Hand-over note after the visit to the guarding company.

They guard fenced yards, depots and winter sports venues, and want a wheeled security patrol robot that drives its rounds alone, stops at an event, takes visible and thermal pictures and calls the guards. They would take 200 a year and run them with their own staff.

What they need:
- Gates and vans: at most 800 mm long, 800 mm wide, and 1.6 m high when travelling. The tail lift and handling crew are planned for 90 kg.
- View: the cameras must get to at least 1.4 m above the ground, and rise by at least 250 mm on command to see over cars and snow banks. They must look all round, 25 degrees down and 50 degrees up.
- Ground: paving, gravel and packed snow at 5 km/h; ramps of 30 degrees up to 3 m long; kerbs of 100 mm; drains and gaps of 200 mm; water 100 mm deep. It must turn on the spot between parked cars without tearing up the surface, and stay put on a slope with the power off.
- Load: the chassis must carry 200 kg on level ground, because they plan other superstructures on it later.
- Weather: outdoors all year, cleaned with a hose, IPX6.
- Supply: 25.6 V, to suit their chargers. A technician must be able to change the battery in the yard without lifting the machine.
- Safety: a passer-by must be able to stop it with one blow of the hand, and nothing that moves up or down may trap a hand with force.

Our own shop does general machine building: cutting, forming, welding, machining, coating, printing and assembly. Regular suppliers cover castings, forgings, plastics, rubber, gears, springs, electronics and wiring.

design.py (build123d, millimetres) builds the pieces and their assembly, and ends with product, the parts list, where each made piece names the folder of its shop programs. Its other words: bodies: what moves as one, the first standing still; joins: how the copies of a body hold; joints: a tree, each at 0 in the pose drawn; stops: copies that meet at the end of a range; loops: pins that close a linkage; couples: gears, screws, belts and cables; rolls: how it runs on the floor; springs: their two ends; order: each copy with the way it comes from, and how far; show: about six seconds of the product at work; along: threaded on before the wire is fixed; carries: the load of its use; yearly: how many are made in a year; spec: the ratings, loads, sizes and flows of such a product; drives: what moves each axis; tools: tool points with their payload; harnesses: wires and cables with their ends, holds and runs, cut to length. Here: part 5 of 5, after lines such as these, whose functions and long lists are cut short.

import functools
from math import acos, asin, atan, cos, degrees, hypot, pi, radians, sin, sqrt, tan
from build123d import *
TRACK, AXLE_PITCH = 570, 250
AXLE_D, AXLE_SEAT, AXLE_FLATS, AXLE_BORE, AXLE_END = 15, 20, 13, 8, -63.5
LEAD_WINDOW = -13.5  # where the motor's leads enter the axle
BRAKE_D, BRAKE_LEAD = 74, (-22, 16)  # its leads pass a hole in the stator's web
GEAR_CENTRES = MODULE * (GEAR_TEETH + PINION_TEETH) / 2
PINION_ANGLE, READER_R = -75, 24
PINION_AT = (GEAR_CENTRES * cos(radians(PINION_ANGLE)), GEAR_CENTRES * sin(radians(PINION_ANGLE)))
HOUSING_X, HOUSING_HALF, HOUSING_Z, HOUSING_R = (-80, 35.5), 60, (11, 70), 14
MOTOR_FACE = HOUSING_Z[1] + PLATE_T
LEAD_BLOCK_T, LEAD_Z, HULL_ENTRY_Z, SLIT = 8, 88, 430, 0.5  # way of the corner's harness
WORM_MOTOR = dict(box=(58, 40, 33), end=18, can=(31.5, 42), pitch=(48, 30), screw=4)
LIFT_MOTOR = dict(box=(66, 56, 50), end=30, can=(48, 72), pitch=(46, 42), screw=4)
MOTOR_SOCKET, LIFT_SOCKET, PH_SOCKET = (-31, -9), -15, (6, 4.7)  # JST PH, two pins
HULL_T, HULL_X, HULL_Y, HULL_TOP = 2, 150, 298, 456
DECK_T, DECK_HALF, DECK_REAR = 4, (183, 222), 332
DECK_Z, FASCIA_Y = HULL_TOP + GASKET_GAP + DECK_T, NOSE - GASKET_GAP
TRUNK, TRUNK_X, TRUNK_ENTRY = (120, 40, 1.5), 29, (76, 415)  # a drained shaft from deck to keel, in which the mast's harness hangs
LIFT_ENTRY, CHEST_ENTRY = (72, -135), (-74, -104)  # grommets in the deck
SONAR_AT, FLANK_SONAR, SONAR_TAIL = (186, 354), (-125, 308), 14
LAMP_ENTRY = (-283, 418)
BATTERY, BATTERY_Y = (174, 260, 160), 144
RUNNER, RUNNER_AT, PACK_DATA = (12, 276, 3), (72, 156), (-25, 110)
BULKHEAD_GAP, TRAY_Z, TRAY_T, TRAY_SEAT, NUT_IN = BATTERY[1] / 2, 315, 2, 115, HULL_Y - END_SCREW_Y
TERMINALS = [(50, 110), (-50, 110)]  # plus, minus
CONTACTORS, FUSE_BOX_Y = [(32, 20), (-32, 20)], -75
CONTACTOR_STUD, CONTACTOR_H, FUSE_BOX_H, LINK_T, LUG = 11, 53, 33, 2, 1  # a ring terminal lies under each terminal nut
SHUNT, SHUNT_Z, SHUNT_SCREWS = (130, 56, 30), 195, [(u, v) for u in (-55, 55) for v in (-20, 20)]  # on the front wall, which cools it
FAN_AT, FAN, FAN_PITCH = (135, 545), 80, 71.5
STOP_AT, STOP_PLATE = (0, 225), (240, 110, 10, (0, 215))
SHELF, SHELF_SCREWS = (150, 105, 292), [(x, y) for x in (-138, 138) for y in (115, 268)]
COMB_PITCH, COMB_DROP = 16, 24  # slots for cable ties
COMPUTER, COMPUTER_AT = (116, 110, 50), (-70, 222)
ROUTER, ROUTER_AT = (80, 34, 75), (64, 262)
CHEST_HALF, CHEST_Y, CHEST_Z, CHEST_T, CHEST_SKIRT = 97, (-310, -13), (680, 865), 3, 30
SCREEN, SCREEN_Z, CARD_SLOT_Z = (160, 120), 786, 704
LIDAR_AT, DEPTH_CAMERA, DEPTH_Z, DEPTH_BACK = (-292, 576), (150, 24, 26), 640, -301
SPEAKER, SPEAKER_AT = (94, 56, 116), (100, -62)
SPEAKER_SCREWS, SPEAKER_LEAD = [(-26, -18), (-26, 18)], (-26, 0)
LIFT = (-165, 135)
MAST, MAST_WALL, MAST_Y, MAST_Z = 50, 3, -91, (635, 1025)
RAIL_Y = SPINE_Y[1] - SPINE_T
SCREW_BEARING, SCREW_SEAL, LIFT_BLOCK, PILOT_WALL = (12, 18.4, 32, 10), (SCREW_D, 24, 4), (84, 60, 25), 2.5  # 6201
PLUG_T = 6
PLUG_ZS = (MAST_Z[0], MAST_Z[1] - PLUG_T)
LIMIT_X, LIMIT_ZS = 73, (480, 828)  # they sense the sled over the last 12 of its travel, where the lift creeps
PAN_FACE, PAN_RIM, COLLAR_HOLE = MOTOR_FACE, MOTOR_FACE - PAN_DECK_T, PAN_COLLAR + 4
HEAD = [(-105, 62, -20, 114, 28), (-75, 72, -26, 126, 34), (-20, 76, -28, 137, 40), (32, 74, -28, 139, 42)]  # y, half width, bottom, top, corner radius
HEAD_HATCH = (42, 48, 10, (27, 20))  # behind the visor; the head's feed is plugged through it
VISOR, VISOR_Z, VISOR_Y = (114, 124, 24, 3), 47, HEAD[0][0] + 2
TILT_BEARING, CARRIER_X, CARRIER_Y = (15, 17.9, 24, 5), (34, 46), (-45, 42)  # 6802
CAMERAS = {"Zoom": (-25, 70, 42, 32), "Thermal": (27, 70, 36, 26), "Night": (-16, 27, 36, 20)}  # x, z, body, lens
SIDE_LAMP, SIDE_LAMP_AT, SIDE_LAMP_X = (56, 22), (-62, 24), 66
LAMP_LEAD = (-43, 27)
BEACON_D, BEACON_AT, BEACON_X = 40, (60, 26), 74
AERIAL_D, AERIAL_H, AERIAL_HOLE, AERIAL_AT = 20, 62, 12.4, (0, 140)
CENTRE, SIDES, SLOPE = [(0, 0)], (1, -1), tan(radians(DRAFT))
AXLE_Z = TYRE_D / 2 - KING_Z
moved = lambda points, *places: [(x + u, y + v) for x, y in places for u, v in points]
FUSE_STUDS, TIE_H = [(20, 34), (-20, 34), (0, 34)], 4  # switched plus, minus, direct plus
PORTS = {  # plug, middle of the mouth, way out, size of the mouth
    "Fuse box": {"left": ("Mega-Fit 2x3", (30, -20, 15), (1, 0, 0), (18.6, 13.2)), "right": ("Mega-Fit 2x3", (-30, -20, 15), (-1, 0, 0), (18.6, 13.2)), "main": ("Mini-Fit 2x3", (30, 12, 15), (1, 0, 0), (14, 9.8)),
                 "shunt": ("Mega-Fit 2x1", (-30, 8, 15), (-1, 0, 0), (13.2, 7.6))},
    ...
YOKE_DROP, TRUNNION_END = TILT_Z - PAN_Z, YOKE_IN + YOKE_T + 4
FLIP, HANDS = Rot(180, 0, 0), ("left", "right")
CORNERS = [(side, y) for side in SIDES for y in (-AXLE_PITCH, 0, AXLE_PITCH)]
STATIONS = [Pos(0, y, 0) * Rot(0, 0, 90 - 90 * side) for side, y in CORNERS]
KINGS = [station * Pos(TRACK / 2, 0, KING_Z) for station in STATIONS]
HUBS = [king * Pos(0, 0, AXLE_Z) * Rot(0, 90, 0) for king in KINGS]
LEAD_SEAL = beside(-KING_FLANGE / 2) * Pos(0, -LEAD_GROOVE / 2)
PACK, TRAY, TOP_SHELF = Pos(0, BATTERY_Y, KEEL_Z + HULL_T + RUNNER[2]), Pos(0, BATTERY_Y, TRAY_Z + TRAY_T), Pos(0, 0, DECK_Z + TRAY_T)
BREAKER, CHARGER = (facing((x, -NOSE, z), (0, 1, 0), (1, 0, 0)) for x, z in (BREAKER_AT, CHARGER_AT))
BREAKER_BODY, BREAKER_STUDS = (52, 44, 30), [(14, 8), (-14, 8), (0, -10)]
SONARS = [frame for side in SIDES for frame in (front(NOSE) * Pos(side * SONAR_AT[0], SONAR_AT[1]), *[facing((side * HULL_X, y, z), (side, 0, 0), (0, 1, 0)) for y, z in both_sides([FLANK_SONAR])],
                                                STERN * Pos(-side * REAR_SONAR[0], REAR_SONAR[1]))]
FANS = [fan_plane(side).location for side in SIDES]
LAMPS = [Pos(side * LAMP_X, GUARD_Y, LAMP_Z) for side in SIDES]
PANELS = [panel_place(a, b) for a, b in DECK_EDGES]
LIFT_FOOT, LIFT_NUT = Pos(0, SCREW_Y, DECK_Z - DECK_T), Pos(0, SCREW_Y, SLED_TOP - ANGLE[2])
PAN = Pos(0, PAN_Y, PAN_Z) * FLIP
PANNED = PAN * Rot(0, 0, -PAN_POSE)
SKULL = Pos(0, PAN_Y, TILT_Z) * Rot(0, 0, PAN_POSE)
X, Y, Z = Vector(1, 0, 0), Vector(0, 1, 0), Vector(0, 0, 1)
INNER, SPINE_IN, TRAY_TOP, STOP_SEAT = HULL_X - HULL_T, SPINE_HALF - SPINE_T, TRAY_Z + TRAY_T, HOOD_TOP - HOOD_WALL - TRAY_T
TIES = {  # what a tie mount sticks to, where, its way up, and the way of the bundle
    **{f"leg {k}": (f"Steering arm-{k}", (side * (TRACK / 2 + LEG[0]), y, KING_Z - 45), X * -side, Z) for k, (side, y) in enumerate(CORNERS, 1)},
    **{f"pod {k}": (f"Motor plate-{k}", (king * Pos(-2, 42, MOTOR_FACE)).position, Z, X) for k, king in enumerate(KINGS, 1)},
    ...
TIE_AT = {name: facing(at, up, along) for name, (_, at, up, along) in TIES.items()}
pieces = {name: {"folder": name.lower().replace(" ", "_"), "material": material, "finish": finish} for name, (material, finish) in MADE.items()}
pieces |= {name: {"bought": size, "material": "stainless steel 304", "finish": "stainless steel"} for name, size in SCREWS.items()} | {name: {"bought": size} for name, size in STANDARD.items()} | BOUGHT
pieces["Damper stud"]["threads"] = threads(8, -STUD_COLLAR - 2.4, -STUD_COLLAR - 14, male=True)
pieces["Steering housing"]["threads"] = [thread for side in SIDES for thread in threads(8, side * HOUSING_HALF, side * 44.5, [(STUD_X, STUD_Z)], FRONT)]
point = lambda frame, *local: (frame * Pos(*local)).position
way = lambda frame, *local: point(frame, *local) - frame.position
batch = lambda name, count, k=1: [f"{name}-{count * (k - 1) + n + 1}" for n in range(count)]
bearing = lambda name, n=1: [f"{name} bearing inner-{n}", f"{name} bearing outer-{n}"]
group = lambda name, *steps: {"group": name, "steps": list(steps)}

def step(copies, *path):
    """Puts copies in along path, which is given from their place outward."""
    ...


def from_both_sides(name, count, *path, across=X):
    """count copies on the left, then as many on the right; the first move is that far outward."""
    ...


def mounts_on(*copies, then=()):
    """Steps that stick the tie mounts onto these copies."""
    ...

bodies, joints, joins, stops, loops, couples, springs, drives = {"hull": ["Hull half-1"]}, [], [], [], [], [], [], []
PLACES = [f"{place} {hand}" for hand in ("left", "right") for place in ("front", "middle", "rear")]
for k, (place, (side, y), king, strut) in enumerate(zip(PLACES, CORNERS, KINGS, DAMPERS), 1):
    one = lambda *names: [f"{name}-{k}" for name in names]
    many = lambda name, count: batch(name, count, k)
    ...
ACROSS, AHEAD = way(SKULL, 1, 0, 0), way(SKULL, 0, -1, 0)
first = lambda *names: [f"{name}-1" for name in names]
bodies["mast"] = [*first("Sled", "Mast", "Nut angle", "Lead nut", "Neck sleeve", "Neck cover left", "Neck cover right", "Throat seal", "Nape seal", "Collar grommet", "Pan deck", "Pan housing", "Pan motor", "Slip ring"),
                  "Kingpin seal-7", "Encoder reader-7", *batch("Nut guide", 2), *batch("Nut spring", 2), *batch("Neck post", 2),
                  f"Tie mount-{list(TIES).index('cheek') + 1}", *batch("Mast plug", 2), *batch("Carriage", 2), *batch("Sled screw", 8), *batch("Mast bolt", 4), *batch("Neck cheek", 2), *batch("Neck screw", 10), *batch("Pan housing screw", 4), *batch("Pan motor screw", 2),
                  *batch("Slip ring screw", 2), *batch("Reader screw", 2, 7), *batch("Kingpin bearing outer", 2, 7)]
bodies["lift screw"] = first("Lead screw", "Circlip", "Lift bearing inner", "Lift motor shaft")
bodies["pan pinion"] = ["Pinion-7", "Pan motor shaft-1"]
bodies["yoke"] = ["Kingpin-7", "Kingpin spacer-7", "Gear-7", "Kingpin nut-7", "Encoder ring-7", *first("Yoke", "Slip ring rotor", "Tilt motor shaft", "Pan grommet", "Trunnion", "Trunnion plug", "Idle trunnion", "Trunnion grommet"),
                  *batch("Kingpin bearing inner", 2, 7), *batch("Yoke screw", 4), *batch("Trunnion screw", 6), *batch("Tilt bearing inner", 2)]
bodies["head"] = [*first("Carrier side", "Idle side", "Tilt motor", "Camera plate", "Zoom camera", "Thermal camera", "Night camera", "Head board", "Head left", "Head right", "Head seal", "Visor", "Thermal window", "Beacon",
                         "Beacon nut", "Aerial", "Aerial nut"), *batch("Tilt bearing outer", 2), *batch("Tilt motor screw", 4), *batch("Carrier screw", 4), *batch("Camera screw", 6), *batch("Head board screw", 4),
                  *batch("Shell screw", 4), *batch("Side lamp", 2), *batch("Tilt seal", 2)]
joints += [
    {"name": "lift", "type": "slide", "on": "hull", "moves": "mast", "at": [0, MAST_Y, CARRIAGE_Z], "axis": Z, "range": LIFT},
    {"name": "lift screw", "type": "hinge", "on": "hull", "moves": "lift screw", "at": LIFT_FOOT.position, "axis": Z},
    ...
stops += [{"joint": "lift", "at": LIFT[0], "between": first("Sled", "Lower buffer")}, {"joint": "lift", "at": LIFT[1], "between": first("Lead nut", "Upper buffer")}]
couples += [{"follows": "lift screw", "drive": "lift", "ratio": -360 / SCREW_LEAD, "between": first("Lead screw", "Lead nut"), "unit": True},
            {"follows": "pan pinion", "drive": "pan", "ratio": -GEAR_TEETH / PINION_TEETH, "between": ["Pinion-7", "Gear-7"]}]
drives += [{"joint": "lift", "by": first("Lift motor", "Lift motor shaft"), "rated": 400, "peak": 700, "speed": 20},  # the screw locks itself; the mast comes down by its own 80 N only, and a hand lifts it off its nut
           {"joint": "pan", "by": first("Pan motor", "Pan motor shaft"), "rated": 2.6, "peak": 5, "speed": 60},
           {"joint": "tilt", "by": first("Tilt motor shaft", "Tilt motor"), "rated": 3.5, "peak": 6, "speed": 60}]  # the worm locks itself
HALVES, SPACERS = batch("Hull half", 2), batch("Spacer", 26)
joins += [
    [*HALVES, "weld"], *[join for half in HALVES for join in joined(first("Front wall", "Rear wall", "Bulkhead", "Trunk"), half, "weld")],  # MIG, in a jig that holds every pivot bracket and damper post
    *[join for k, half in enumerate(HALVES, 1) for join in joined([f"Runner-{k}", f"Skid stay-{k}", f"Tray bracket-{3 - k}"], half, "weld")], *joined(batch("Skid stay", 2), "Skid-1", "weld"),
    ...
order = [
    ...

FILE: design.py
    group("lift drive", step("Lift block-1"), step("@lift screw", Z * 50), step(first("Lift motor", "Lift motor shaft"), Z * -40), step(batch("Lift motor screw", 4), Z * 50)),
    group("deck", step("Deck-1"), *mounts_on("Deck-1", then=[Z * -30]), step(batch("Spine nut", 6), Z * -40), step("Trunk gasket-1", Z * -30), step(first("Lift seal", "Lift grommet"), Z * 30),
          step("@lift drive", Z * -440), step(batch("Lift block screw", 4), Z * 30), step("Lower buffer-1", Z * 30)),
    step("Deck gasket-1", Z * 80), step(SPACERS[:10], Z * 20), step("@deck", Z * 150), step(batch("Deck screw", 10), Z * 40),
    *[group(f"spine {hand}", step(f"Spine {hand}-1"), step(batch("Chest nut", 6, k), X * side * -20)) for k, (side, hand) in enumerate(zip(SIDES, HANDS), 1)],
    group("spine", step("Spine back-1"), step("@spine left", X * 30), step("@spine right", X * -30), *mounts_on("Spine left-1", "Spine right-1", then=[Y * -150]),
          step(batch("Rail strip", 2), Y * 20), step(first("Rail", "Carriage"), Y * -220), step(["Rail-2", "Carriage-2"], Y * -220),
          step(batch("Rail screw", 8), Y * -220), step(batch("Limit switch", 2), Y * -220), step(batch("Switch screw", 4), Y * -220), step("Sled-1", Y * -200), step(batch("Sled screw", 8), Y * -200)),
    step("@spine", Z * 420), step(batch("Spine screw", 6), Z * 40),
    group("nut", step("Nut angle-1"), step("Lead nut-1", Z * -100), step(batch("Nut spring", 2), Z * -60), step(batch("Nut guide", 2), Z * -70)), step("@nut", Z * 240),  # the motor winds the nut on
    group("chest", step("Chest roof-1"), step("Neck wiper-1", Z * 20), step(first("Upper buffer", "Sleeve seal"), Z * -200), step(first("Speaker", "Speaker grille"), Z * 20), step(batch("Speaker screw", 2), Z * -200)),
    step("@chest", Z * 60), *from_both_sides("Chest side", 1, 30), *from_both_sides("Chest screw", 4, 30),
    group("pan", step("Pan housing-1"), step(bearing("Kingpin", 13), Z * 40), step("Kingpin seal-7", Z * 30), step("Collar grommet-1", Z * 30), step("Kingpin-7", Z * 90), step("Kingpin spacer-7", Z * -60),
          step(bearing("Kingpin", 14), Z * -50), step("Gear-7", Z * -40), step("Kingpin nut-7", Z * -30), step("Encoder ring-7", Z * -20), step("Pan grommet-1", Z * 30), step("Yoke-1", Z * 20), step(batch("Yoke screw", 4), Z * 100)),
    group("neck", step("Mast-1"), *from_both_sides("Neck cheek", 1, 20), step("Pan deck-1", Z * 20), *mounts_on("Neck cheek-1", then=[Y * 80]), step("Mast plug-1", Z * -20), step("Mast plug-2", Z * 15, Y * -60),
          step(first("Pan motor", "Pan motor shaft"), Z * -25, Y * 120), step(batch("Pan motor screw", 2), Z * 30), step("Pinion-7", Z * 30),
          step(first("Slip ring", "Slip ring rotor"), Z * -25, Y * -120), step(batch("Slip ring screw", 2), Z * -40, Y * -120), step("Encoder reader-7", Z * -15, Y * -100), step(batch("Reader screw", 2, 7), Z * -20, Y * -100),
          step("@pan", Z * 40), step(batch("Pan housing screw", 4), Z * -30), step("Neck sleeve-1", Z * -400)),
    step("@neck", Z * 360), step(batch("Mast bolt", 4), Y * -200),
    group("shelf", step("Shelf-1"), step(batch("Standoff", 4, 7) + batch("Unit nut", 10)[6:], Z * -50), step("Main board-1", Z * 30), step(batch("Board screw", 4, 7), Z * 30), step(first("Computer", "Router"), Z * 40), step(batch("Unit screw", 10)[6:], Z * 90)),
    step("@shelf", Z * 100), step(batch("Shelf screw", 4), Z * 80),
    group("neck cover", step("Neck cover left-1"), step(batch("Neck post", 2), X * -60), step(batch("Neck screw", 2, 4), X * 40), step(first("Throat seal", "Nape seal"), X * -60)),
    step("@neck cover", X * 120), step("Neck cover right-1", X * -90), *from_both_sides("Neck screw", 3, 40), step(batch("Neck screw", 2, 5), X * -40),
    group("tilt drive", step("Carrier side-1"), step(bearing("Tilt"), ACROSS * 20), step(first("Tilt motor", "Tilt motor shaft"), ACROSS * -30), step(batch("Tilt motor screw", 4), ACROSS * 30)),
    group("carrier", step("Camera plate-1"), step(first("Zoom camera", "Thermal camera", "Night camera"), AHEAD * 30), step(batch("Camera screw", 6), AHEAD * -30), step("@tilt drive", AHEAD * -30), step("Idle side-1", AHEAD * -100),
          step(bearing("Tilt", 2), ACROSS * -30), step(batch("Carrier screw", 4), AHEAD * 70)),
    group("head left", step("Head left-1"), step(first("Side lamp", "Beacon", "Tilt seal"), ACROSS * 30), step("Beacon nut-1", ACROSS * -90)), group("head right", step("Head right-1"), step(["Side lamp-2", "Tilt seal-2"], ACROSS * -30)),
    group("aerial", step("Aerial-1"), step("Aerial nut-1", Z * -20)),
    group("head", step("@carrier"), step("Head board-1", AHEAD * -40), step(batch("Head board screw", 4), AHEAD * -30), step("@head left", ACROSS * 80), step(batch("Shell screw", 2), ACROSS * 50),
          step("Head seal-1", ACROSS * -80), step("@aerial", ACROSS * -80), step("@head right", ACROSS * -80), step(batch("Shell screw", 2, 2), ACROSS * -50)),
    step("@head", Z * 100), step("Trunnion-1", ACROSS * 50), step("Idle trunnion-1", ACROSS * -50), *from_both_sides("Trunnion screw", 3, 40, across=ACROSS),
    step("Trunnion plug-1", ACROSS * 20), step("Trunnion grommet-1", ACROSS * -20), step("Visor-1", AHEAD * 20), step("Thermal window-1", AHEAD * 20),
    group("lidar", step("Waist plate-1"), step("Lidar-1", Z * 30), step(batch("Sensor screw", 2), Z * -30)), step("@lidar", Y * -150), *from_both_sides("Tab screw", 2, 30), step("Chest grommet-1", Z * 30),
    group("waist", step("Waist-1"), step("Lidar window-1", Y * 120), step("Depth camera-1", Y * -50), step(batch("Sensor screw", 2, 2), Y * 120)), step("@waist", Y * -150), step(batch("Waist screw", 4), Y * -130),
    group("chest panel", step("Chest panel-1"), *from_both_sides("Front nut", 3, -15, Y * 40), step("Display-1", Y * 50), step(batch("Display screw", 4), Y * -20)),
    step("@chest panel", Y * -70), *from_both_sides("Front screw", 3, 30),
    step("Fascia gasket-1", Y * -60), step(SPACERS[16:20], Y * -20), step("Fascia-1", Y * -60, Z * 20), step("Column-1", Y * -80), step(batch("Column screw", 4), Y * -60),
    step(batch("Lamp bracket", 2), Z * 20), step(batch("Lamp bolt", 2), Z * 90), *[step([f"Lamp-{k}", f"Lamp lens-{k}"], Y * -80) for k in (1, 2)],
    step(batch("Lamp screw", 4)[::2], X * 14, Y * -80), step(batch("Lamp screw", 4)[1::2], X * -14, Y * -80),
    *[group(f"box {k}", step(f"Side box-{k}"), step(batch("Box insert", 4, k), Y * 20), step(f"Box bracket-{k}", Y * 20), step(batch("Box screw", 4, k), Y * 30)) for k in (1, 2)],
    step("@box 1", X * 150), step("@box 2", X * -150), *from_both_sides("Bracket screw", 2, 30),
    *[step(batch(name, count, k), way(panel, 0, 0, 30)) for k, panel in enumerate(PANELS, 1) for name, count in (("Side panel", 1), ("Panel screw", 3))],

    group("door", step("Battery door-1"), step(batch("Door buffer", 2), Y * -20)), step("Door gasket-1", Y * 40), step(SPACERS[20:], Y * 20), step("@door", Y * 80), step(batch("Door screw", 6), Y * 40),
    group("hood", step("Hood-1"), step("Stop plate-1", Z * -280), *mounts_on("Stop plate-1", then=[Z * -280]),
          *[step(batch(name, count, k), way(fan, 0, 0, reach), *rest) for k, fan in enumerate(FANS, 1) for name, count, reach, *rest in (("Fan", 1, -20, Z * -160), ("Fan grille", 1, 40), ("Fan screw", 4, 40), ("Fan nut", 4, -15, Z * -160))],
          step("Stop button-1", Z * 30), step("Stop contacts-1", Z * -300)),
    step("Hood gasket-1", Z * 220, Y * 350), step(SPACERS[10:16], Z * 20), step("@hood", Z * 220, Y * 350), step(batch("Hood screw", 6), Z * 30),
]

# Turning on the spot, each corner wheel stands square to the line from the robot's middle
SPIN = {f"{place} steering": side * round(degrees(atan(2 * y / TRACK))) for place, (side, y) in zip(PLACES, CORNERS)}
show = [
    {"move": {"roll": 500, "lift": LIFT[0]}, "seconds": 1.5},
    {"move": {**dict.fromkeys(SPIN, 90), "lift": LIFT[1], "pan": -70, "tilt": -40}, "seconds": 1.5},
    {"light": True, "move": {**SPIN, "pan": 110, "tilt": 25}, "seconds": 1.5},
    {"move": {**dict.fromkeys(SPIN, 0), "lift": 0, "pan": 0, "tilt": 0}, "seconds": 1.5},
]

# Sockets of the boards, with their nets from pin 1 on
CAN = "CAN_H CAN_L"
CHAIN = f"{CAN} STOP_1 STOP_2"
pairs = lambda port: " ".join(f"{port}_{wire}" for wire in ("TX_P", "TX_N", "RX_P", "RX_N"))
HUB_PLUGS = {"phases": ("MR30", "U V W"), "signals": ("DF11 2x5", "+5V GND HALL_U HALL_V HALL_W COUNT_A COUNT_B WINDING +24V_BRAKE BRAKE")}  # under the housing cap
CORNER_PLUGS = {
    "J1": ("Mega-Fit", "+24V_DRIVE GND"), "J2": ("Mega-Fit", "U V - W"), "J4": ("JST PHD", f"{CHAIN} {CHAIN}"), "J5": ("JST PH", "+5V GND ECHO"),
    "J3": ("JST PHD", f"{HUB_PLUGS['signals'][1]} +5V GND ANGLE - STEER_A STEER_B"),
}
MAIN_PLUGS = {
    "J1": ("Mini-Fit", "+24V +24V_DRIVE +24V GND GND GND"), "J2": ("JST PH", CHAIN), "J3": ("JST XH", "STOP_1 COIL_1 STOP_2 COIL_2"),
    "J4": ("JST PHD", "+24V_AUX STOP_1 +24V_AUX STOP_2 +24V_AUX FAN +24V_AUX FAN"), "J5": ("JST XH", f"+24V_PC GND {CAN} +24V_PC GND"),
    "J6": ("JST PHD", "LIFT_A LIFT_B +5V GND COUNT_A COUNT_B +24V_AUX GND BOTTOM +24V_AUX GND TOP"),
    "J7": ("JST PHD", f"+24V_HEAD +24V_TILT GND {CAN} +5V GND ANGLE PAN_A PAN_B"), **dict.fromkeys(("J8", "J9"), ("JST PH", "+24V_AUX LAMP +5V GND ECHO")),
}
HEAD_PLUGS = {
    "J1": ("JST PHD", f"+24V_HEAD +24V_TILT GND {CAN} - {pairs('LINK')}"), "J2": ("JST PH", "TILT_A TILT_B +5V GND ANGLE"),
    **{f"J{k}": ("JST PH", f"+12V GND {pairs(name.upper())}") for k, name in enumerate(CAMERAS, 3)},
    "J6": ("JST PH", "+12V LAMP"), "J7": ("JST PH", "+12V LAMP"), "J8": ("JST PH", "+12V BEACON"), "J9": ("JST PH", "+3V3 GND FIX_TX FIX_RX"),
}

# Rail         source                                   load
# battery      25.6 V, 42 Ah, 100 A breaker             fuse box, direct and through two contactors in series; the first charges the boards through 4.7 ohm before the second closes
# +24V_DRIVE   switched, 6 x 20 A, 15 A and 7.5 A       corner boards 9 A each, 14 A at peak torque; shunt regulator 10 A while braking; lift 2.2 A, pan 0.4 A, tilt 0.8 A
# +24V         direct, 7.5 A                            computer and router 1.3 A, head 0.6 A, lamps, fans, coils and switches 1.5 A
# 12, 5, 3.3 V made on each board                       gate drivers and cameras; encoders and sonars; controllers
#
# Device                              driver or input                               harness
# wheel motor, its sensors, encoder   corner board: three 60 V half bridges, J2 J3  a hub and a corner harness each
# brake; steering motor and encoder   corner board: three switches; DRV8871, J3     the same
# lift motor, encoder, two switches   main board: two half bridges, J6              Lift
# pan motor and encoder               main board: DRV8871, J7                       Mast
# tilt motor, cameras, lamps, aerial  head board, J2 to J9                          Mast, slip ring, Yoke feed, Head feed, and one lead each
# lamps and front sonars; fans        main board: low-side switches, J8 J9; J4      Left and Right lamp; Hood
# sonars in flanks and rear           corner board: J5                              one lead each
# stop button                         each contact feeds one contactor's coil, and  Hood, Coils, Chassis
#                                     on every corner board gates brake and bridge
# battery gauge; shunt regulator      CAN; fuse box                                 Chassis
# display, lidar, depth camera        computer: USB                                 Chest

harnesses = []
FINE, SIGNAL, LIGHT, MEDIUM = "AWG28 PTFE", "AWG26 PTFE", "AWG24 PTFE", "AWG22 PTFE"
socket = lambda board, ref, **more: {"board": board, "ref": ref, **more}
main_socket = lambda ref: socket("Main board-1", ref, after="@shelf")
tie = lambda name, d: {"tie": f"Tie mount-{list(TIES).index(name) + 1}", "at": point(TIE_AT[name], 0, 0, TIE_H + d / 2 + 0.3), "along": way(TIE_AT[name], 1, 0, 0)}
comb = lambda bar, d: {"tie": "Shelf-1", "at": [COMB_PITCH * (bar + 0.5), SHELF[1] - 2 * TRAY_T - d / 2 - 0.3, DECK_Z - TRAY_T - COMB_DROP], "along": Z, "after": "@shelf"}
under = lambda bar: (COMB_PITCH * (bar + 0.5), 80, 412)
loom = lambda *via, cover="ties": {"via": list(via), "cover": cover}
lead = lambda frame, *points: [point(frame, *p) for p in points]


def end(on, by, at, out, row=None, frame=Location(), **more):
    return {"on": on, "by": by, "at": point(frame, *at), "out": way(frame, *out), **({"row": way(frame, *row)} if row else {}), **more}


def port(device, name, frame):
    by, at, out, _ = PORTS[device][name]
    return end(f"{device}-1", by, at, out, Z.cross(Vector(out)), frame, **({"after": "@shelf"} if device != "Fuse box" else {}))


def colour(net, k):
    return "black" if net == "GND" else "red" if net[0] == "+" else ("yellow", "green", "blue", "white", "brown", "grey", "violet")[k % 7]


def wires(plugs, start, pins, to, size, amps, first_pin=1):
    """From those pins of a board's socket, for which the end start is named, to the pins of another end in turn."""
    nets = plugs[start][1].split()
    return [[nets[pin - 1], f"{start}.{pin}", f"{to}.{k}", f"{size} {colour(nets[pin - 1], pin)}", amps] for k, pin in enumerate(pins, first_pin)]


def harness(name, after, ends, runs, wire_sets, holds=None, cables=()):
    harnesses.append({"name": name, "after": after, "ends": ends, "holds": holds or {}, "runs": runs, "wires": sum(wire_sets, []), "cables": list(cables)})


reader = lambda k, frame, face: end(f"Encoder reader-{k}", "JST GH 3", (0, READER_R, face + 7), Z, Y, frame, fitted_in_place=True)
for k, (place, king, station) in enumerate(zip(PLACES, KINGS, STATIONS), 1):
    hub, corner = (f"{place.capitalize()} {name}" for name in ("hub", "corner"))
    inline = lambda out, other: {name: end(f"Motor plate-{k}", HUB_PLUGS[name][0], at, out, Z, king, mates=f"{other}.{name}", fitted_in_place=True) for name, at in (("phases", (-34, 42, 80)), ("signals", (-36, 29, 80)))}
    harness(  # steering twists the loose leads over the 100 that lie on the kingpin's axis, and the bow above it
        hub, f"@corner {k}",
        {**inline(X, corner), "stator": end(f"Wheel stator-{k}", "lead", (LEAD_WINDOW, 0, AXLE_Z + 37), -Z, Y, king), "brake": end(f"Brake-{k}", "lead", (*BRAKE_LEAD, -5), -Z, X, HUBS[k - 1])},
        [["stator", 21, "window"], ["brake", 28, point(king, -13, 10, AXLE_Z + 22), "window"], ["window", 64, *lead(king, (LEAD_WINDOW, 0, AXLE_Z + 9), (-22, 0, AXLE_Z)), "axle"],
         loom("axle", 74, point(king, AXLE_END - 13, 0, AXLE_Z + 15), "leg", 72, point(king, -50, 0, -7), "crown", cover="shrink"),
         ["crown", 225, *lead(king, (-9, 0, -5), (0, 0, 5), (0, 0, MOTOR_FACE + 5), (0, 0, 105), (10, 12, 116), (22, 32, 102), (18, 42, 83)), "pod"], ["pod", 23, "phases"], ["pod", 36, "signals"]],
        [wires(HUB_PLUGS, "phases", (1, 2, 3), "stator", "AWG16 PTFE", 9), wires(HUB_PLUGS, "signals", range(1, 9), "stator", FINE, 0.05, 4), wires(HUB_PLUGS, "signals", (9, 10), "brake", SIGNAL, 0.63)],
        {"window": {"at": point(king, LEAD_WINDOW, 0, AXLE_Z + 15), "along": Z}, "axle": {"at": point(king, AXLE_END, 0, AXLE_Z), "along": X}, "leg": tie(f"leg {k}", 5.6), "pod": tie(f"pod {k}", 5.6),
         "crown": {"by": f"Lead seal-{k}", "at": point(king * LEAD_SEAL, 0, 0, PLUG_T / 2), "along": X}})
    harness(
        corner, f"@corner {k}",
        {**{ref: socket(f"Corner board-{k}", ref, fitted_in_place=True) for ref in ("J2", "J3")}, **inline(-X, hub), "reader": reader(k, king, MOTOR_FACE),
         "motor": end(f"Steering motor-{k}", "JST PH 2", (PINION_AT[0] + MOTOR_SOCKET[0], PINION_AT[1] + 20, MOTOR_FACE - MOTOR_SOCKET[1]), Y, X, king, fitted_in_place=True)},
        [["phases", 64, "housing"], ["signals", 54, "housing"], ["motor", 62, point(king, -35, 2, LEAD_Z - 6), "housing"], ["reader", 92, *lead(king, (-12, 18, LEAD_Z + 10), (-40, 6, LEAD_Z + 6)), "housing"],
         loom("housing", 225, *lead(station, (178, 0, 290), (172, 24, 350), (170, 0, 412)), "hull", cover="braid"),
         ["hull", 90, point(station, 100, 8, 418), "J2"], ["hull", 140, *lead(station, (122, -8, 425), (118, -37, 375)), "J3"]],
        [wires(CORNER_PLUGS, "J2", (1, 2, 4), "phases", "AWG16 PTFE", 9), wires(CORNER_PLUGS, "J3", range(1, 9), "signals", FINE, 0.05), wires(CORNER_PLUGS, "J3", (9, 10), "signals", SIGNAL, 0.63, 9),
         wires(CORNER_PLUGS, "J3", (11, 12, 13), "reader", FINE, 0.03), wires(CORNER_PLUGS, "J3", (15, 16), "motor", LIGHT, 1.2)],
        {"housing": {"by": f"Lead block-{k}", "at": point(king, HOUSING_X[0] + LEAD_BLOCK_T / 2, 0, LEAD_Z), "along": X}, "hull": {"by": f"Hull grommet-{k}", "at": point(station, HULL_X - 1, 0, HULL_ENTRY_Z), "along": X}})

FUSES, PC, RADIO = TRAY * Pos(0, FUSE_BOX_Y), TOP_SHELF * Pos(*COMPUTER_AT), TOP_SHELF * Pos(*ROUTER_AT)
pole = lambda k, out: end("Battery-1", "ring M6", (*TERMINALS[k], BATTERY[2] + 12), out, Z, PACK)
isolator = lambda k, out: end("Isolator-1", "ring M5", (*BREAKER_STUDS[k], -HULL_T - BREAKER_BODY[2] - 3), out, -Z, BREAKER)
contactor = lambda k, out: end(f"Contactor-{k + 1}", "ring M5", (SIDES[k] * (CONTACTORS[0][0] + CONTACTOR_STUD), CONTACTORS[k][1], CONTACTOR_H), out, Z, TRAY)
bus = lambda k, out: end("Fuse box-1", "ring M5", (*FUSE_STUDS[k], FUSE_BOX_H), out, Z, FUSES)
for name, net, start, finish, size, amps, length, *points in (
        ("Battery plus", "+BATTERY", pole(0, -Y), isolator(0, X), 16, 61, 160, (54, 203, 348), (72, 220, 385), (72, 255, 392)), ("Isolator", "+24V", isolator(1, -X), contactor(1, Y), 16, 58, 115, (-42, 238, 402)),
        ("Drive bus", "+24V_DRIVE", contactor(0, X), bus(0, X), 16, 58, 120, (90, 135, 363)), ("Battery minus", "GND", pole(1, -Y), bus(1, -X), 16, 61, 175, (-66, 195, 327), (-64, 125, 345)),
        ("Direct bus", "+24V", isolator(2, -Y), bus(2, Y), 16, 7, 215, (8, 245, 452), (0, 200, 410), (0, 145, 378))):
    harness(name, "Isolator-1", {"a": start, "b": finish}, [["a", length, *points, "b"]], [[[net, "a.1", "b.1", f"{size} mm2 silicone {colour(net, 0)}", amps]]])
harness("Charge", "Isolator-1", {"inlet": end("Charge socket-1", "solder", (0, 0, -18), -Z, X, CHARGER, pitch=8), "pack": end("Battery-1", "XT60", (0, TERMINALS[0][1], BATTERY[2] + 8), Z, X, PACK)},
        [["inlet", 125, (-55, 262, 385), (-15, 256, 358), "pack"]], [[["+CHARGE", "inlet.1", "pack.1", "AWG14 silicone red", 12], ["GND", "inlet.2", "pack.2", "AWG14 silicone black", 12]]])

ends, holds, feeds = {"J2": main_socket("J2")}, {"comb": comb(6, 2.5), "across": tie("across", 2.5), "right bow": tie("right bow", 7)}, []
runs = [["left fork", 105, (45, 8, 324), "across", 105, (-45, 8, 324), "right fork"], ["left fork", 140, (92, 88, 360), "comb", 105, (108, 112, 498), "J2"], ["right wall", 85, "right bow"]]
for side, hand in zip(SIDES, HANDS):
    ends[hand] = port("Fuse box", hand, FUSES)
    holds |= {f"{hand} {name}": tie(f"{hand} {name}", 7) for name in ("fore", "wall", "aft")} | {f"{hand} fork": {"at": point(FUSES, side * 84, -20, 12), "along": Y}}
    runs += [[hand, 42, f"{hand} fork", 38, f"{hand} fore", 140, (side * 100, -45, 327), f"{hand} wall"], [f"{hand} fork", 125, f"{hand} aft"]]
BRANCHES = [("wall", 150, 130), ("fork", 58, 60), ("aft", 145, 150), ("bow", 135, 125), ("fork", 110, 115), ("aft", 85, 80)]  # where a board's two leads branch off, and their lengths
for k, (place, (branch, *lengths)) in enumerate(zip(PLACES, BRANCHES), 1):
    hand, row, power = place.split()[1], (k - 1) % 3, f"power {k}"
    ends |= {power: socket(f"Corner board-{k}", "J1"), f"bus {k}": socket(f"Corner board-{k}", "J4")}
    runs += [[f"{hand} {branch}", length, plug] for length, plug in zip(lengths, (power, f"bus {k}"))]
    feeds += [["+24V_DRIVE", f"{hand}.{row + 1}", f"{power}.1", "AWG14 silicone red", 9], ["GND", f"{hand}.{row + 4}", f"{power}.2", "AWG14 silicone black", 9]]
    feeds += [[net, f"bus {k - 1}.{pin + 4}" if k > 1 else f"J2.{pin}", f"bus {k}.{pin}", f"{SIGNAL} {colour(net, pin)}", 0.05] for pin, net in enumerate(CHAIN.split(), 1)]  # CAN is a twisted pair
ends |= {"dump": port("Fuse box", "shunt", FUSES), "shunt": end("Shunt regulator-1", "lead", (-45, 12 - HULL_Y, SHUNT_Z + SHUNT[1] / 2), Z, X), "gauge": end("Battery-1", "JST PH 2", (*PACK_DATA, BATTERY[2]), Z, X, PACK)}
runs += [["dump", 62, "right fork"], ["right bow", 200, (-110, -245, 300), (-55, -280, 265), "shunt"], ["right aft", 150, (-78, 205, 345), (-38, 238, 352), "gauge"]]
feeds += [[net, f"dump.{pin}", f"shunt.{pin}", f"AWG16 silicone {colour(net, pin)}", 10] for pin, net in enumerate(("+24V_DRIVE", "GND"), 1)]
feeds += [[net, f"bus 6.{pin + 4}", f"gauge.{pin}", f"{SIGNAL} {colour(net, pin)}", 0.05] for pin, net in enumerate(CAN.split(), 1)]
harness("Chassis", "Isolator-1", ends, runs, [feeds], holds)

harness("Main feed", "Isolator-1", {"J1": main_socket("J1"), "fuses": port("Fuse box", "main", FUSES)}, [loom("fuses", 145, (58, 82, 362), (16, 92, 400), "comb", 130, (12, 108, 515), "J1", cover="braid")],
        [wires(MAIN_PLUGS, "J1", range(1, 7), "fuses", "AWG18 silicone", 3.5)], {"comb": comb(0, 9)})
harness("Coils", "Isolator-1", {"J3": main_socket("J3"), **{f"coil {k}": end(f"Contactor-{k}", "lead", (x, y - 20, 14), -Y, X, TRAY) for k, (x, y) in enumerate(CONTACTORS, 1)}},
        [["coil 1", 40, "tray"], ["coil 2", 58, "tray"], loom("tray", 150, (-18, 128, 345), (10, 120, 395), "comb", 105, (28, 110, 498), "J3")],
        [wires(MAIN_PLUGS, "J3", (2 * k - 1, 2 * k), f"coil {k}", LIGHT, 0.17) for k in (1, 2)], {"tray": tie("coils", 3), "comb": comb(1, 3)})
sonar_lead = lambda n: end(f"Sonar-{n}", "lead", (0, 0, -SONAR_TAIL), -Z, X, SONARS[n - 1])
for k, (place, n, length) in enumerate(zip(PLACES, (2, 3, 4, 6, 7, 8), (180, 180, 85, 235, 240, 110)), 1):
    harness(f"{place.capitalize()} sonar", "Isolator-1", {"J5": socket(f"Corner board-{k}", "J5"), "sonar": sonar_lead(n)}, [loom("sonar", length, "J5", cover="sleeve")], [wires(CORNER_PLUGS, "J5", (1, 2, 3), "sonar", LIGHT, 0.02)])
for k, (side, hand, bar, way_on) in enumerate(zip(SIDES, HANDS, (5, -1), ((105, (112, 90, 414), "comb", 105, (90, 112, 498)), (210, (-100, 60, 400), under(-1), "comb", 175, (-4, 115, 505), (2, 170, 510)))), 1):
    ref, hold_names = f"J{7 + k}", [f"{hand} rim {n}" for n in (1, 2, 3)]
    harness(f"{hand.capitalize()} lamp", "Isolator-1",
            {ref: {**main_socket(ref), "fitted_in_place": True, "keyed": "labelled"}, "lamp": end(f"Lamp-{k}", "lead", (side * 31, 10, -22), Y, Z, LAMPS[k - 1], after=f"Lamp-{k}"), "sonar": sonar_lead(4 * k - 3)},
            [loom("lamp", 135, (side * 200, -286, 490), (side * 190, -284, 430), "fork", cover="sleeve"), loom("sonar", 85, (side * 180, -272, 372), (side * 178, -280, 406), "fork", 18, "wall", cover="sleeve"),
             loom("wall", 115, (side * 130, -280, 440), hold_names[0], 143, hold_names[1], 122, hold_names[2], *way_on, ref)],
            [wires(MAIN_PLUGS, ref, (1, 2), "lamp", LIGHT, 0.5), wires(MAIN_PLUGS, ref, (3, 4, 5), "sonar", LIGHT, 0.02)],
            {**{name: tie(name, 3) for name in hold_names}, "comb": comb(bar, 3), "fork": {"at": [side * (HULL_X + 16), *LAMP_ENTRY], "along": X},
             "wall": {"by": f"Lamp grommet-{k}", "at": [side * (HULL_X - 1), *LAMP_ENTRY], "along": X}})
harness("Lift", "@chest",
        {"J6": {**main_socket("J6"), "fitted_in_place": True}, "audio": {**port("Computer", "audio", PC), "fitted_in_place": True},
         "motor": end("Lift motor-1", "JST PHD 2x3", (0, LIFT_MOTOR["box"][1] / 2, LIFT_SOCKET - LIFT_BLOCK[2]), Y, X, LIFT_FOOT, fitted_in_place=True),
         "speaker": end("Speaker-1", "JST PH 2", (*moved([SPEAKER_LEAD], SPEAKER_AT)[0], CHEST_Z[1]), -Z, X),
         **{name: end(f"Limit switch-{k + 1}", "lead", (LIMIT_X, RAIL_Y - 10, LIMIT_ZS[k] + 12 * SIDES[k]), Z * SIDES[k], X) for k, name in enumerate(("bottom", "top"))}},
        [["speaker", 142, (76, -76, 840), "upper"], loom("top", 110, "upper", 96, "middle", 96, "lower", 105, "entry", 95, (88, -135, 435), (104, -118, 446), "deck", 95, "lip", 165, (112, 45, 428), under(3), "comb", 105, (62, 110, 498), "J6"),
         ["bottom", 125, (80, -55, 560), "lower"], loom("motor", 148, (20, -122, 420), (80, -122, 428), (102, -112, 444), "deck"), ["lip", 245, (112, 45, 428), (50, 62, 410), under(-2), "audio comb", 105, (-24, 110, 482), "audio"]],
        [wires(MAIN_PLUGS, "J6", (1, 2), "motor", MEDIUM, 2.2), wires(MAIN_PLUGS, "J6", range(3, 7), "motor", SIGNAL, 0.03, 3), wires(MAIN_PLUGS, "J6", (7, 8, 9), "bottom", SIGNAL, 0.02),
         wires(MAIN_PLUGS, "J6", (10, 11, 12), "top", SIGNAL, 0.02), [[f"SOUND_{k}", f"audio.{k}", f"speaker.{k}", f"{LIGHT} {colour('SOUND', k)}", 1.4] for k in (1, 2)]],
        {**{name: tie(f"lift {name}", 4) for name in ("upper", "middle", "lower", "deck")}, "comb": comb(3, 4), "audio comb": comb(-2, 2), "lip": tie("left lip", 4.5),
         "entry": {"by": "Lift grommet-1", "at": [*LIFT_ENTRY, DECK_Z - DECK_T / 2], "along": Z}})
harness("Mast", "@neck",
        {"J7": {**main_socket("J7"), "fitted_in_place": True}, "video": {**port("Computer", "head", PC), "fitted_in_place": True}, "ring": end("Slip ring-1", "lead", (0, 0, PAN_FACE + 22), Z, X, PAN),
         "motor": end("Pan motor-1", "lead", (0, -GEAR_CENTRES, PAN_FACE + 66), Z, X, PAN), "reader": reader(7, PAN, PAN_FACE)},
        [loom("J7", 105, (44, 110, 498), "comb", 200, under(2), (62, 16, 402), "entry"), ["video", 85, (-42, 108, 478), "video comb", 250, (-30, 80, 402), (45, 16, 400), "entry"],
         loom("entry", 605, (76, MAST_Y - 5, 385), (76, MAST_Y, 290), (38, MAST_Y, 250), (0, MAST_Y, 290), "foot", cover="braid"), loom("foot", 392, "head", 145, (4, -62, 1075), "cheek", 105, (6, -34, 1188), "ring"),
         ["cheek", 60, "motor"], ["cheek", 125, (16, -36, 1192), (14, -60, 1218), "reader"]],
        [wires(MAIN_PLUGS, "J7", (1, 2, 3), "ring", LIGHT, 1.4), wires(MAIN_PLUGS, "J7", (4, 5), "ring", SIGNAL, 0.05, 4), wires(MAIN_PLUGS, "J7", (6, 7, 8), "reader", SIGNAL, 0.03), wires(MAIN_PLUGS, "J7", (9, 10), "motor", LIGHT, 0.4)],
        {"entry": {"by": "Trunk grommet-1", "at": [TRUNK_ENTRY[0], MAST_Y + (TRUNK[1] - TRUNK[2]) / 2, TRUNK_ENTRY[1]], "along": Y},
         "cheek": tie("cheek", 6.5), "comb": comb(2, 4), "video comb": comb(-3, 4),
         **{name: {"by": f"Mast plug-{k + 1}", "at": [0, MAST_Y, PLUG_ZS[k] + PLUG_T / 2], "along": Z} for k, name in enumerate(("foot", "head"))}},
        [{"kind": "4x0.14 screened robot cable", "d": 4, "from": "video", "to": "ring", "cores": [[net, pin, str(k), colour(net, k), 0.02] for k, (net, pin) in enumerate(zip(pairs("LINK").split(), "1236"), 6)]}])
harness("Chest", "@lidar",
        {**{name: port("Computer", name, PC) for name in ("usb 1", "usb 2", "usb 3")}, "lidar": end("Lidar-1", "lead", (-27, LIDAR_AT[0], LIDAR_AT[1] + 8), -X),
         "depth": end("Depth camera-1", "USB-C", (0, DEPTH_BACK, DEPTH_Z), Y, X), "display": end("Display-1", "USB-C", (-50, CHEST_Y[0] + 18, SCREEN_Z - 30), Y, X)},
        [["display", 235, (-58, -225, 785), (-72, -160, 745), "upper", 140, "lower", 80, "entry", 155, (-82, -90, 428), (-120, -45, 440), "lip"], ["depth", 270, (0, -250, 625), (-42, -215, 625), (-66, -140, 610), "lower"],
         ["lidar", 255, (-52, -270, 574), (-37, -218, 560), (-66, -150, 582), "lower"], ["lip", 150, (-118, 40, 430), (-94, 75, 404), "comb"], *[["comb", 95, f"usb {k}"] for k in (1, 2, 3)]],
        [], {"upper": tie("chest upper", 4), "lower": tie("chest lower", 8), "entry": {"by": "Chest grommet-1", "at": [*CHEST_ENTRY, DECK_Z - DECK_T / 2], "along": Z}, "lip": tie("right lip", 8), "comb": comb(-6, 8)},
        [{"kind": "USB cable", "d": 3.8, "from": f"usb {k}", "to": name, "amps": amps} for k, (name, amps) in enumerate((("lidar", 0.4), ("depth", 0.6), ("display", 1)), 1)])
harness("Shelf", "@shelf", {"J5": main_socket("J5"), "computer": port("Computer", "supply", PC), "router": port("Router", "supply", RADIO)}, [["J5", 65, (30, 228, 500), "computer"], ["J5", 55, (50, 218, 508), "router"]],
        [wires(MAIN_PLUGS, "J5", range(1, 5), "computer", MEDIUM, 1), wires(MAIN_PLUGS, "J5", (5, 6), "router", MEDIUM, 0.25)])
harness("Uplink", "@shelf", {"computer": port("Computer", "uplink", PC), "router": port("Router", "uplink", RADIO)}, [["computer", 105, (60, 188, 510), "router"]], [], cables=[{"kind": "Cat6", "d": 4, "from": "computer", "to": "router", "amps": 0.1}])
harness("Hood", "@hood",
        {"J4": socket("Main board-1", "J4"), "stop": end("Stop contacts-1", "spring", (*STOP_AT, STOP_SEAT - 45), -Z, X, pitch=6), **{f"fan {k}": end(f"Fan-{k}", "lead", (0, FAN / 2, -20), Y, X, fan) for k, fan in enumerate(FANS, 1)}},
        [*[[f"fan {k}", 190, (side * 110, 170, 690), f"roof {k}"] for k, side in enumerate(SIDES, 1)], ["roof 2", 125, "roof 1", 140, (20, 185, 680), (4, 205, 655), "stop"],
         loom("roof 1", 325, (10, 175, 690), (-30, 180, 610), (10, 195, 550), "J4", cover="braid")],  # long enough to plug in under the lifted hood
        [wires(MAIN_PLUGS, "J4", range(1, 5), "stop", MEDIUM, 0.17), wires(MAIN_PLUGS, "J4", (5, 6), "fan 1", LIGHT, 0.1), wires(MAIN_PLUGS, "J4", (7, 8), "fan 2", LIGHT, 0.1)], {name: tie(name, 2.5) for name in ("roof 1", "roof 2")})

FEED_PLUGS = dict.fromkeys(("J1", "plug"), HEAD_PLUGS["J1"])
feed = lambda start, to: [wires(FEED_PLUGS, start, (1, 2, 3), to, SIGNAL, 1.4), wires(FEED_PLUGS, start, (4, 5), to, FINE, 0.05, 4), wires(FEED_PLUGS, start, range(7, 11), to, FINE, 0.05, 7)]
feed_plug = lambda out, other: end("Head left-1", "DF11 2x5", (HEAD_HATCH[3][0], -93, -8), out, Y, SKULL, mates=f"{other}.plug", fitted_in_place=True)
harness("Head feed", "Head board-1", {"J1": socket("Head board-1", "J1", fitted_in_place=True), "plug": feed_plug(X, "Yoke feed")},
        [loom("plug", 230, *lead(SKULL, (48, -88, 4), (54, -66, 36), (54, -38, 56), (38, -24, 58), (0, -22, 54)), "J1", cover="twisted")], feed("J1", "plug"))
harness("Yoke feed", "Idle trunnion-1", {"rotor": end("Slip ring rotor-1", "lead", (0, 0, 15 - YOKE_DROP - PAN_FACE), Z, X, SKULL), "plug": feed_plug(-X, "Head feed")},
        [loom("rotor", 54, "pan", cover="twisted"), loom("pan", 130, *lead(SKULL, (-10, 0, -51), (-45, 0, -54), (-62, 0, -42), (-70, 0, -10)), "trunnion", cover="shrink"),
         loom("trunnion", 155, *lead(SKULL, (-30, 0, 0), (-16, -14, -6), (-12, -45, -15), (-4, -82, -10)), "plug", cover="twisted")], feed("plug", "rotor"),
        {"pan": {"by": "Pan grommet-1", "at": point(PANNED, 0, 0, 2.5 + PLUG_T / 2), "along": Z}, "trunnion": {"by": "Trunnion grommet-1", "at": point(SKULL, PLUG_T / 2 - TRUNNION_END, 0, 0), "along": ACROSS}})
camera = lambda name: (f"{name} camera-1", (CAMERAS[name][0], CARRIER_Y[0] - 3, CAMERAS[name][1]), Y, X)
side_lamp = lambda k: (f"Side lamp-{k + 1}", (SIDES[k] * SIDE_LAMP_X, *LAMP_LEAD), X * -SIDES[k], Z)
for name, ref, (copy, at, out, row), amps, length, *points in (
        ("Tilt", "J2", ("Tilt motor-1", (CARRIER_X[0] - WORM_MOTOR["box"][2], 8, 34), -X, Z), 0.8, 40, (-7, 20, 38)),
        ("Zoom", "J3", camera("Zoom"), 0.25, 90, (-26, 0, 80)), ("Thermal", "J4", camera("Thermal"), 0.17, 100, (18, -26, 88), (4, 5, 98)), ("Night", "J5", camera("Night"), 0.17, 95, (-26, -28, 42), (-28, 5, 54)),
        ("Left fill", "J6", side_lamp(0), 0.1, 100, (54, -30, 45), (58, 10, 52)), ("Right fill", "J7", side_lamp(1), 0.1, 100, (-54, -30, 45), (-58, 10, 52)),
        ("Beacon", "J8", ("Beacon-1", (BEACON_X - 10, *BEACON_AT), -X, Z), 0.1, 70, (52, 48, 28), (52, 28, 32)),
        ("Aerial", "J9", ("Aerial-1", (0, AERIAL_AT[0], AERIAL_AT[1] - 9), -Z, X), 0.05, 60, (-14, 10, 108))):
    pins = [pin for pin, net in enumerate(HEAD_PLUGS[ref][1].split(), 1) if net != "-"]
    harness(name, "Head board-1", {ref: socket("Head board-1", ref, fitted_in_place=True, keyed="labelled"), "unit": end(copy, "lead", at, out, row, SKULL)}, [{"via": ["unit", length, *lead(SKULL, *points), ref], "cover": "twisted"}],
            [wires(HEAD_PLUGS, ref, pins[:3], "unit", SIGNAL, amps), wires(HEAD_PLUGS, ref, pins[3:], "unit", FINE, 0.05, 4)])

product = {
    "name": "Six-wheel security patrol robot",
    "yearly": 200,
    "pieces": pieces, "bodies": bodies, "joins": joins, "joints": joints, "stops": stops, "loops": loops, "couples": couples, "springs": springs, "drives": drives,
    "rolls": {"along": [0, -1, 0], "wheels": [[f"{place} wheel", f"Tyre-{k}"] for k, place in enumerate(PLACES, 1)]},
    "harnesses": harnesses, "order": order, "show": show,
    "tools": [{"on": "Deck-1", "at": [0, 0, DECK_Z], "payload_kg": 200}, {"on": "Visor-1", "at": point(SKULL, 0, HEAD[0][0], VISOR_Z), "payload_kg": 0}],
    "carries": [{"on": ["Deck-1"], "newtons": 1960}],
    "spec": {"size": [660, 720, None], "grams": 90000, "volts": 25.6, "ip": 6, "hot": {"Battery-1": 40}},
}
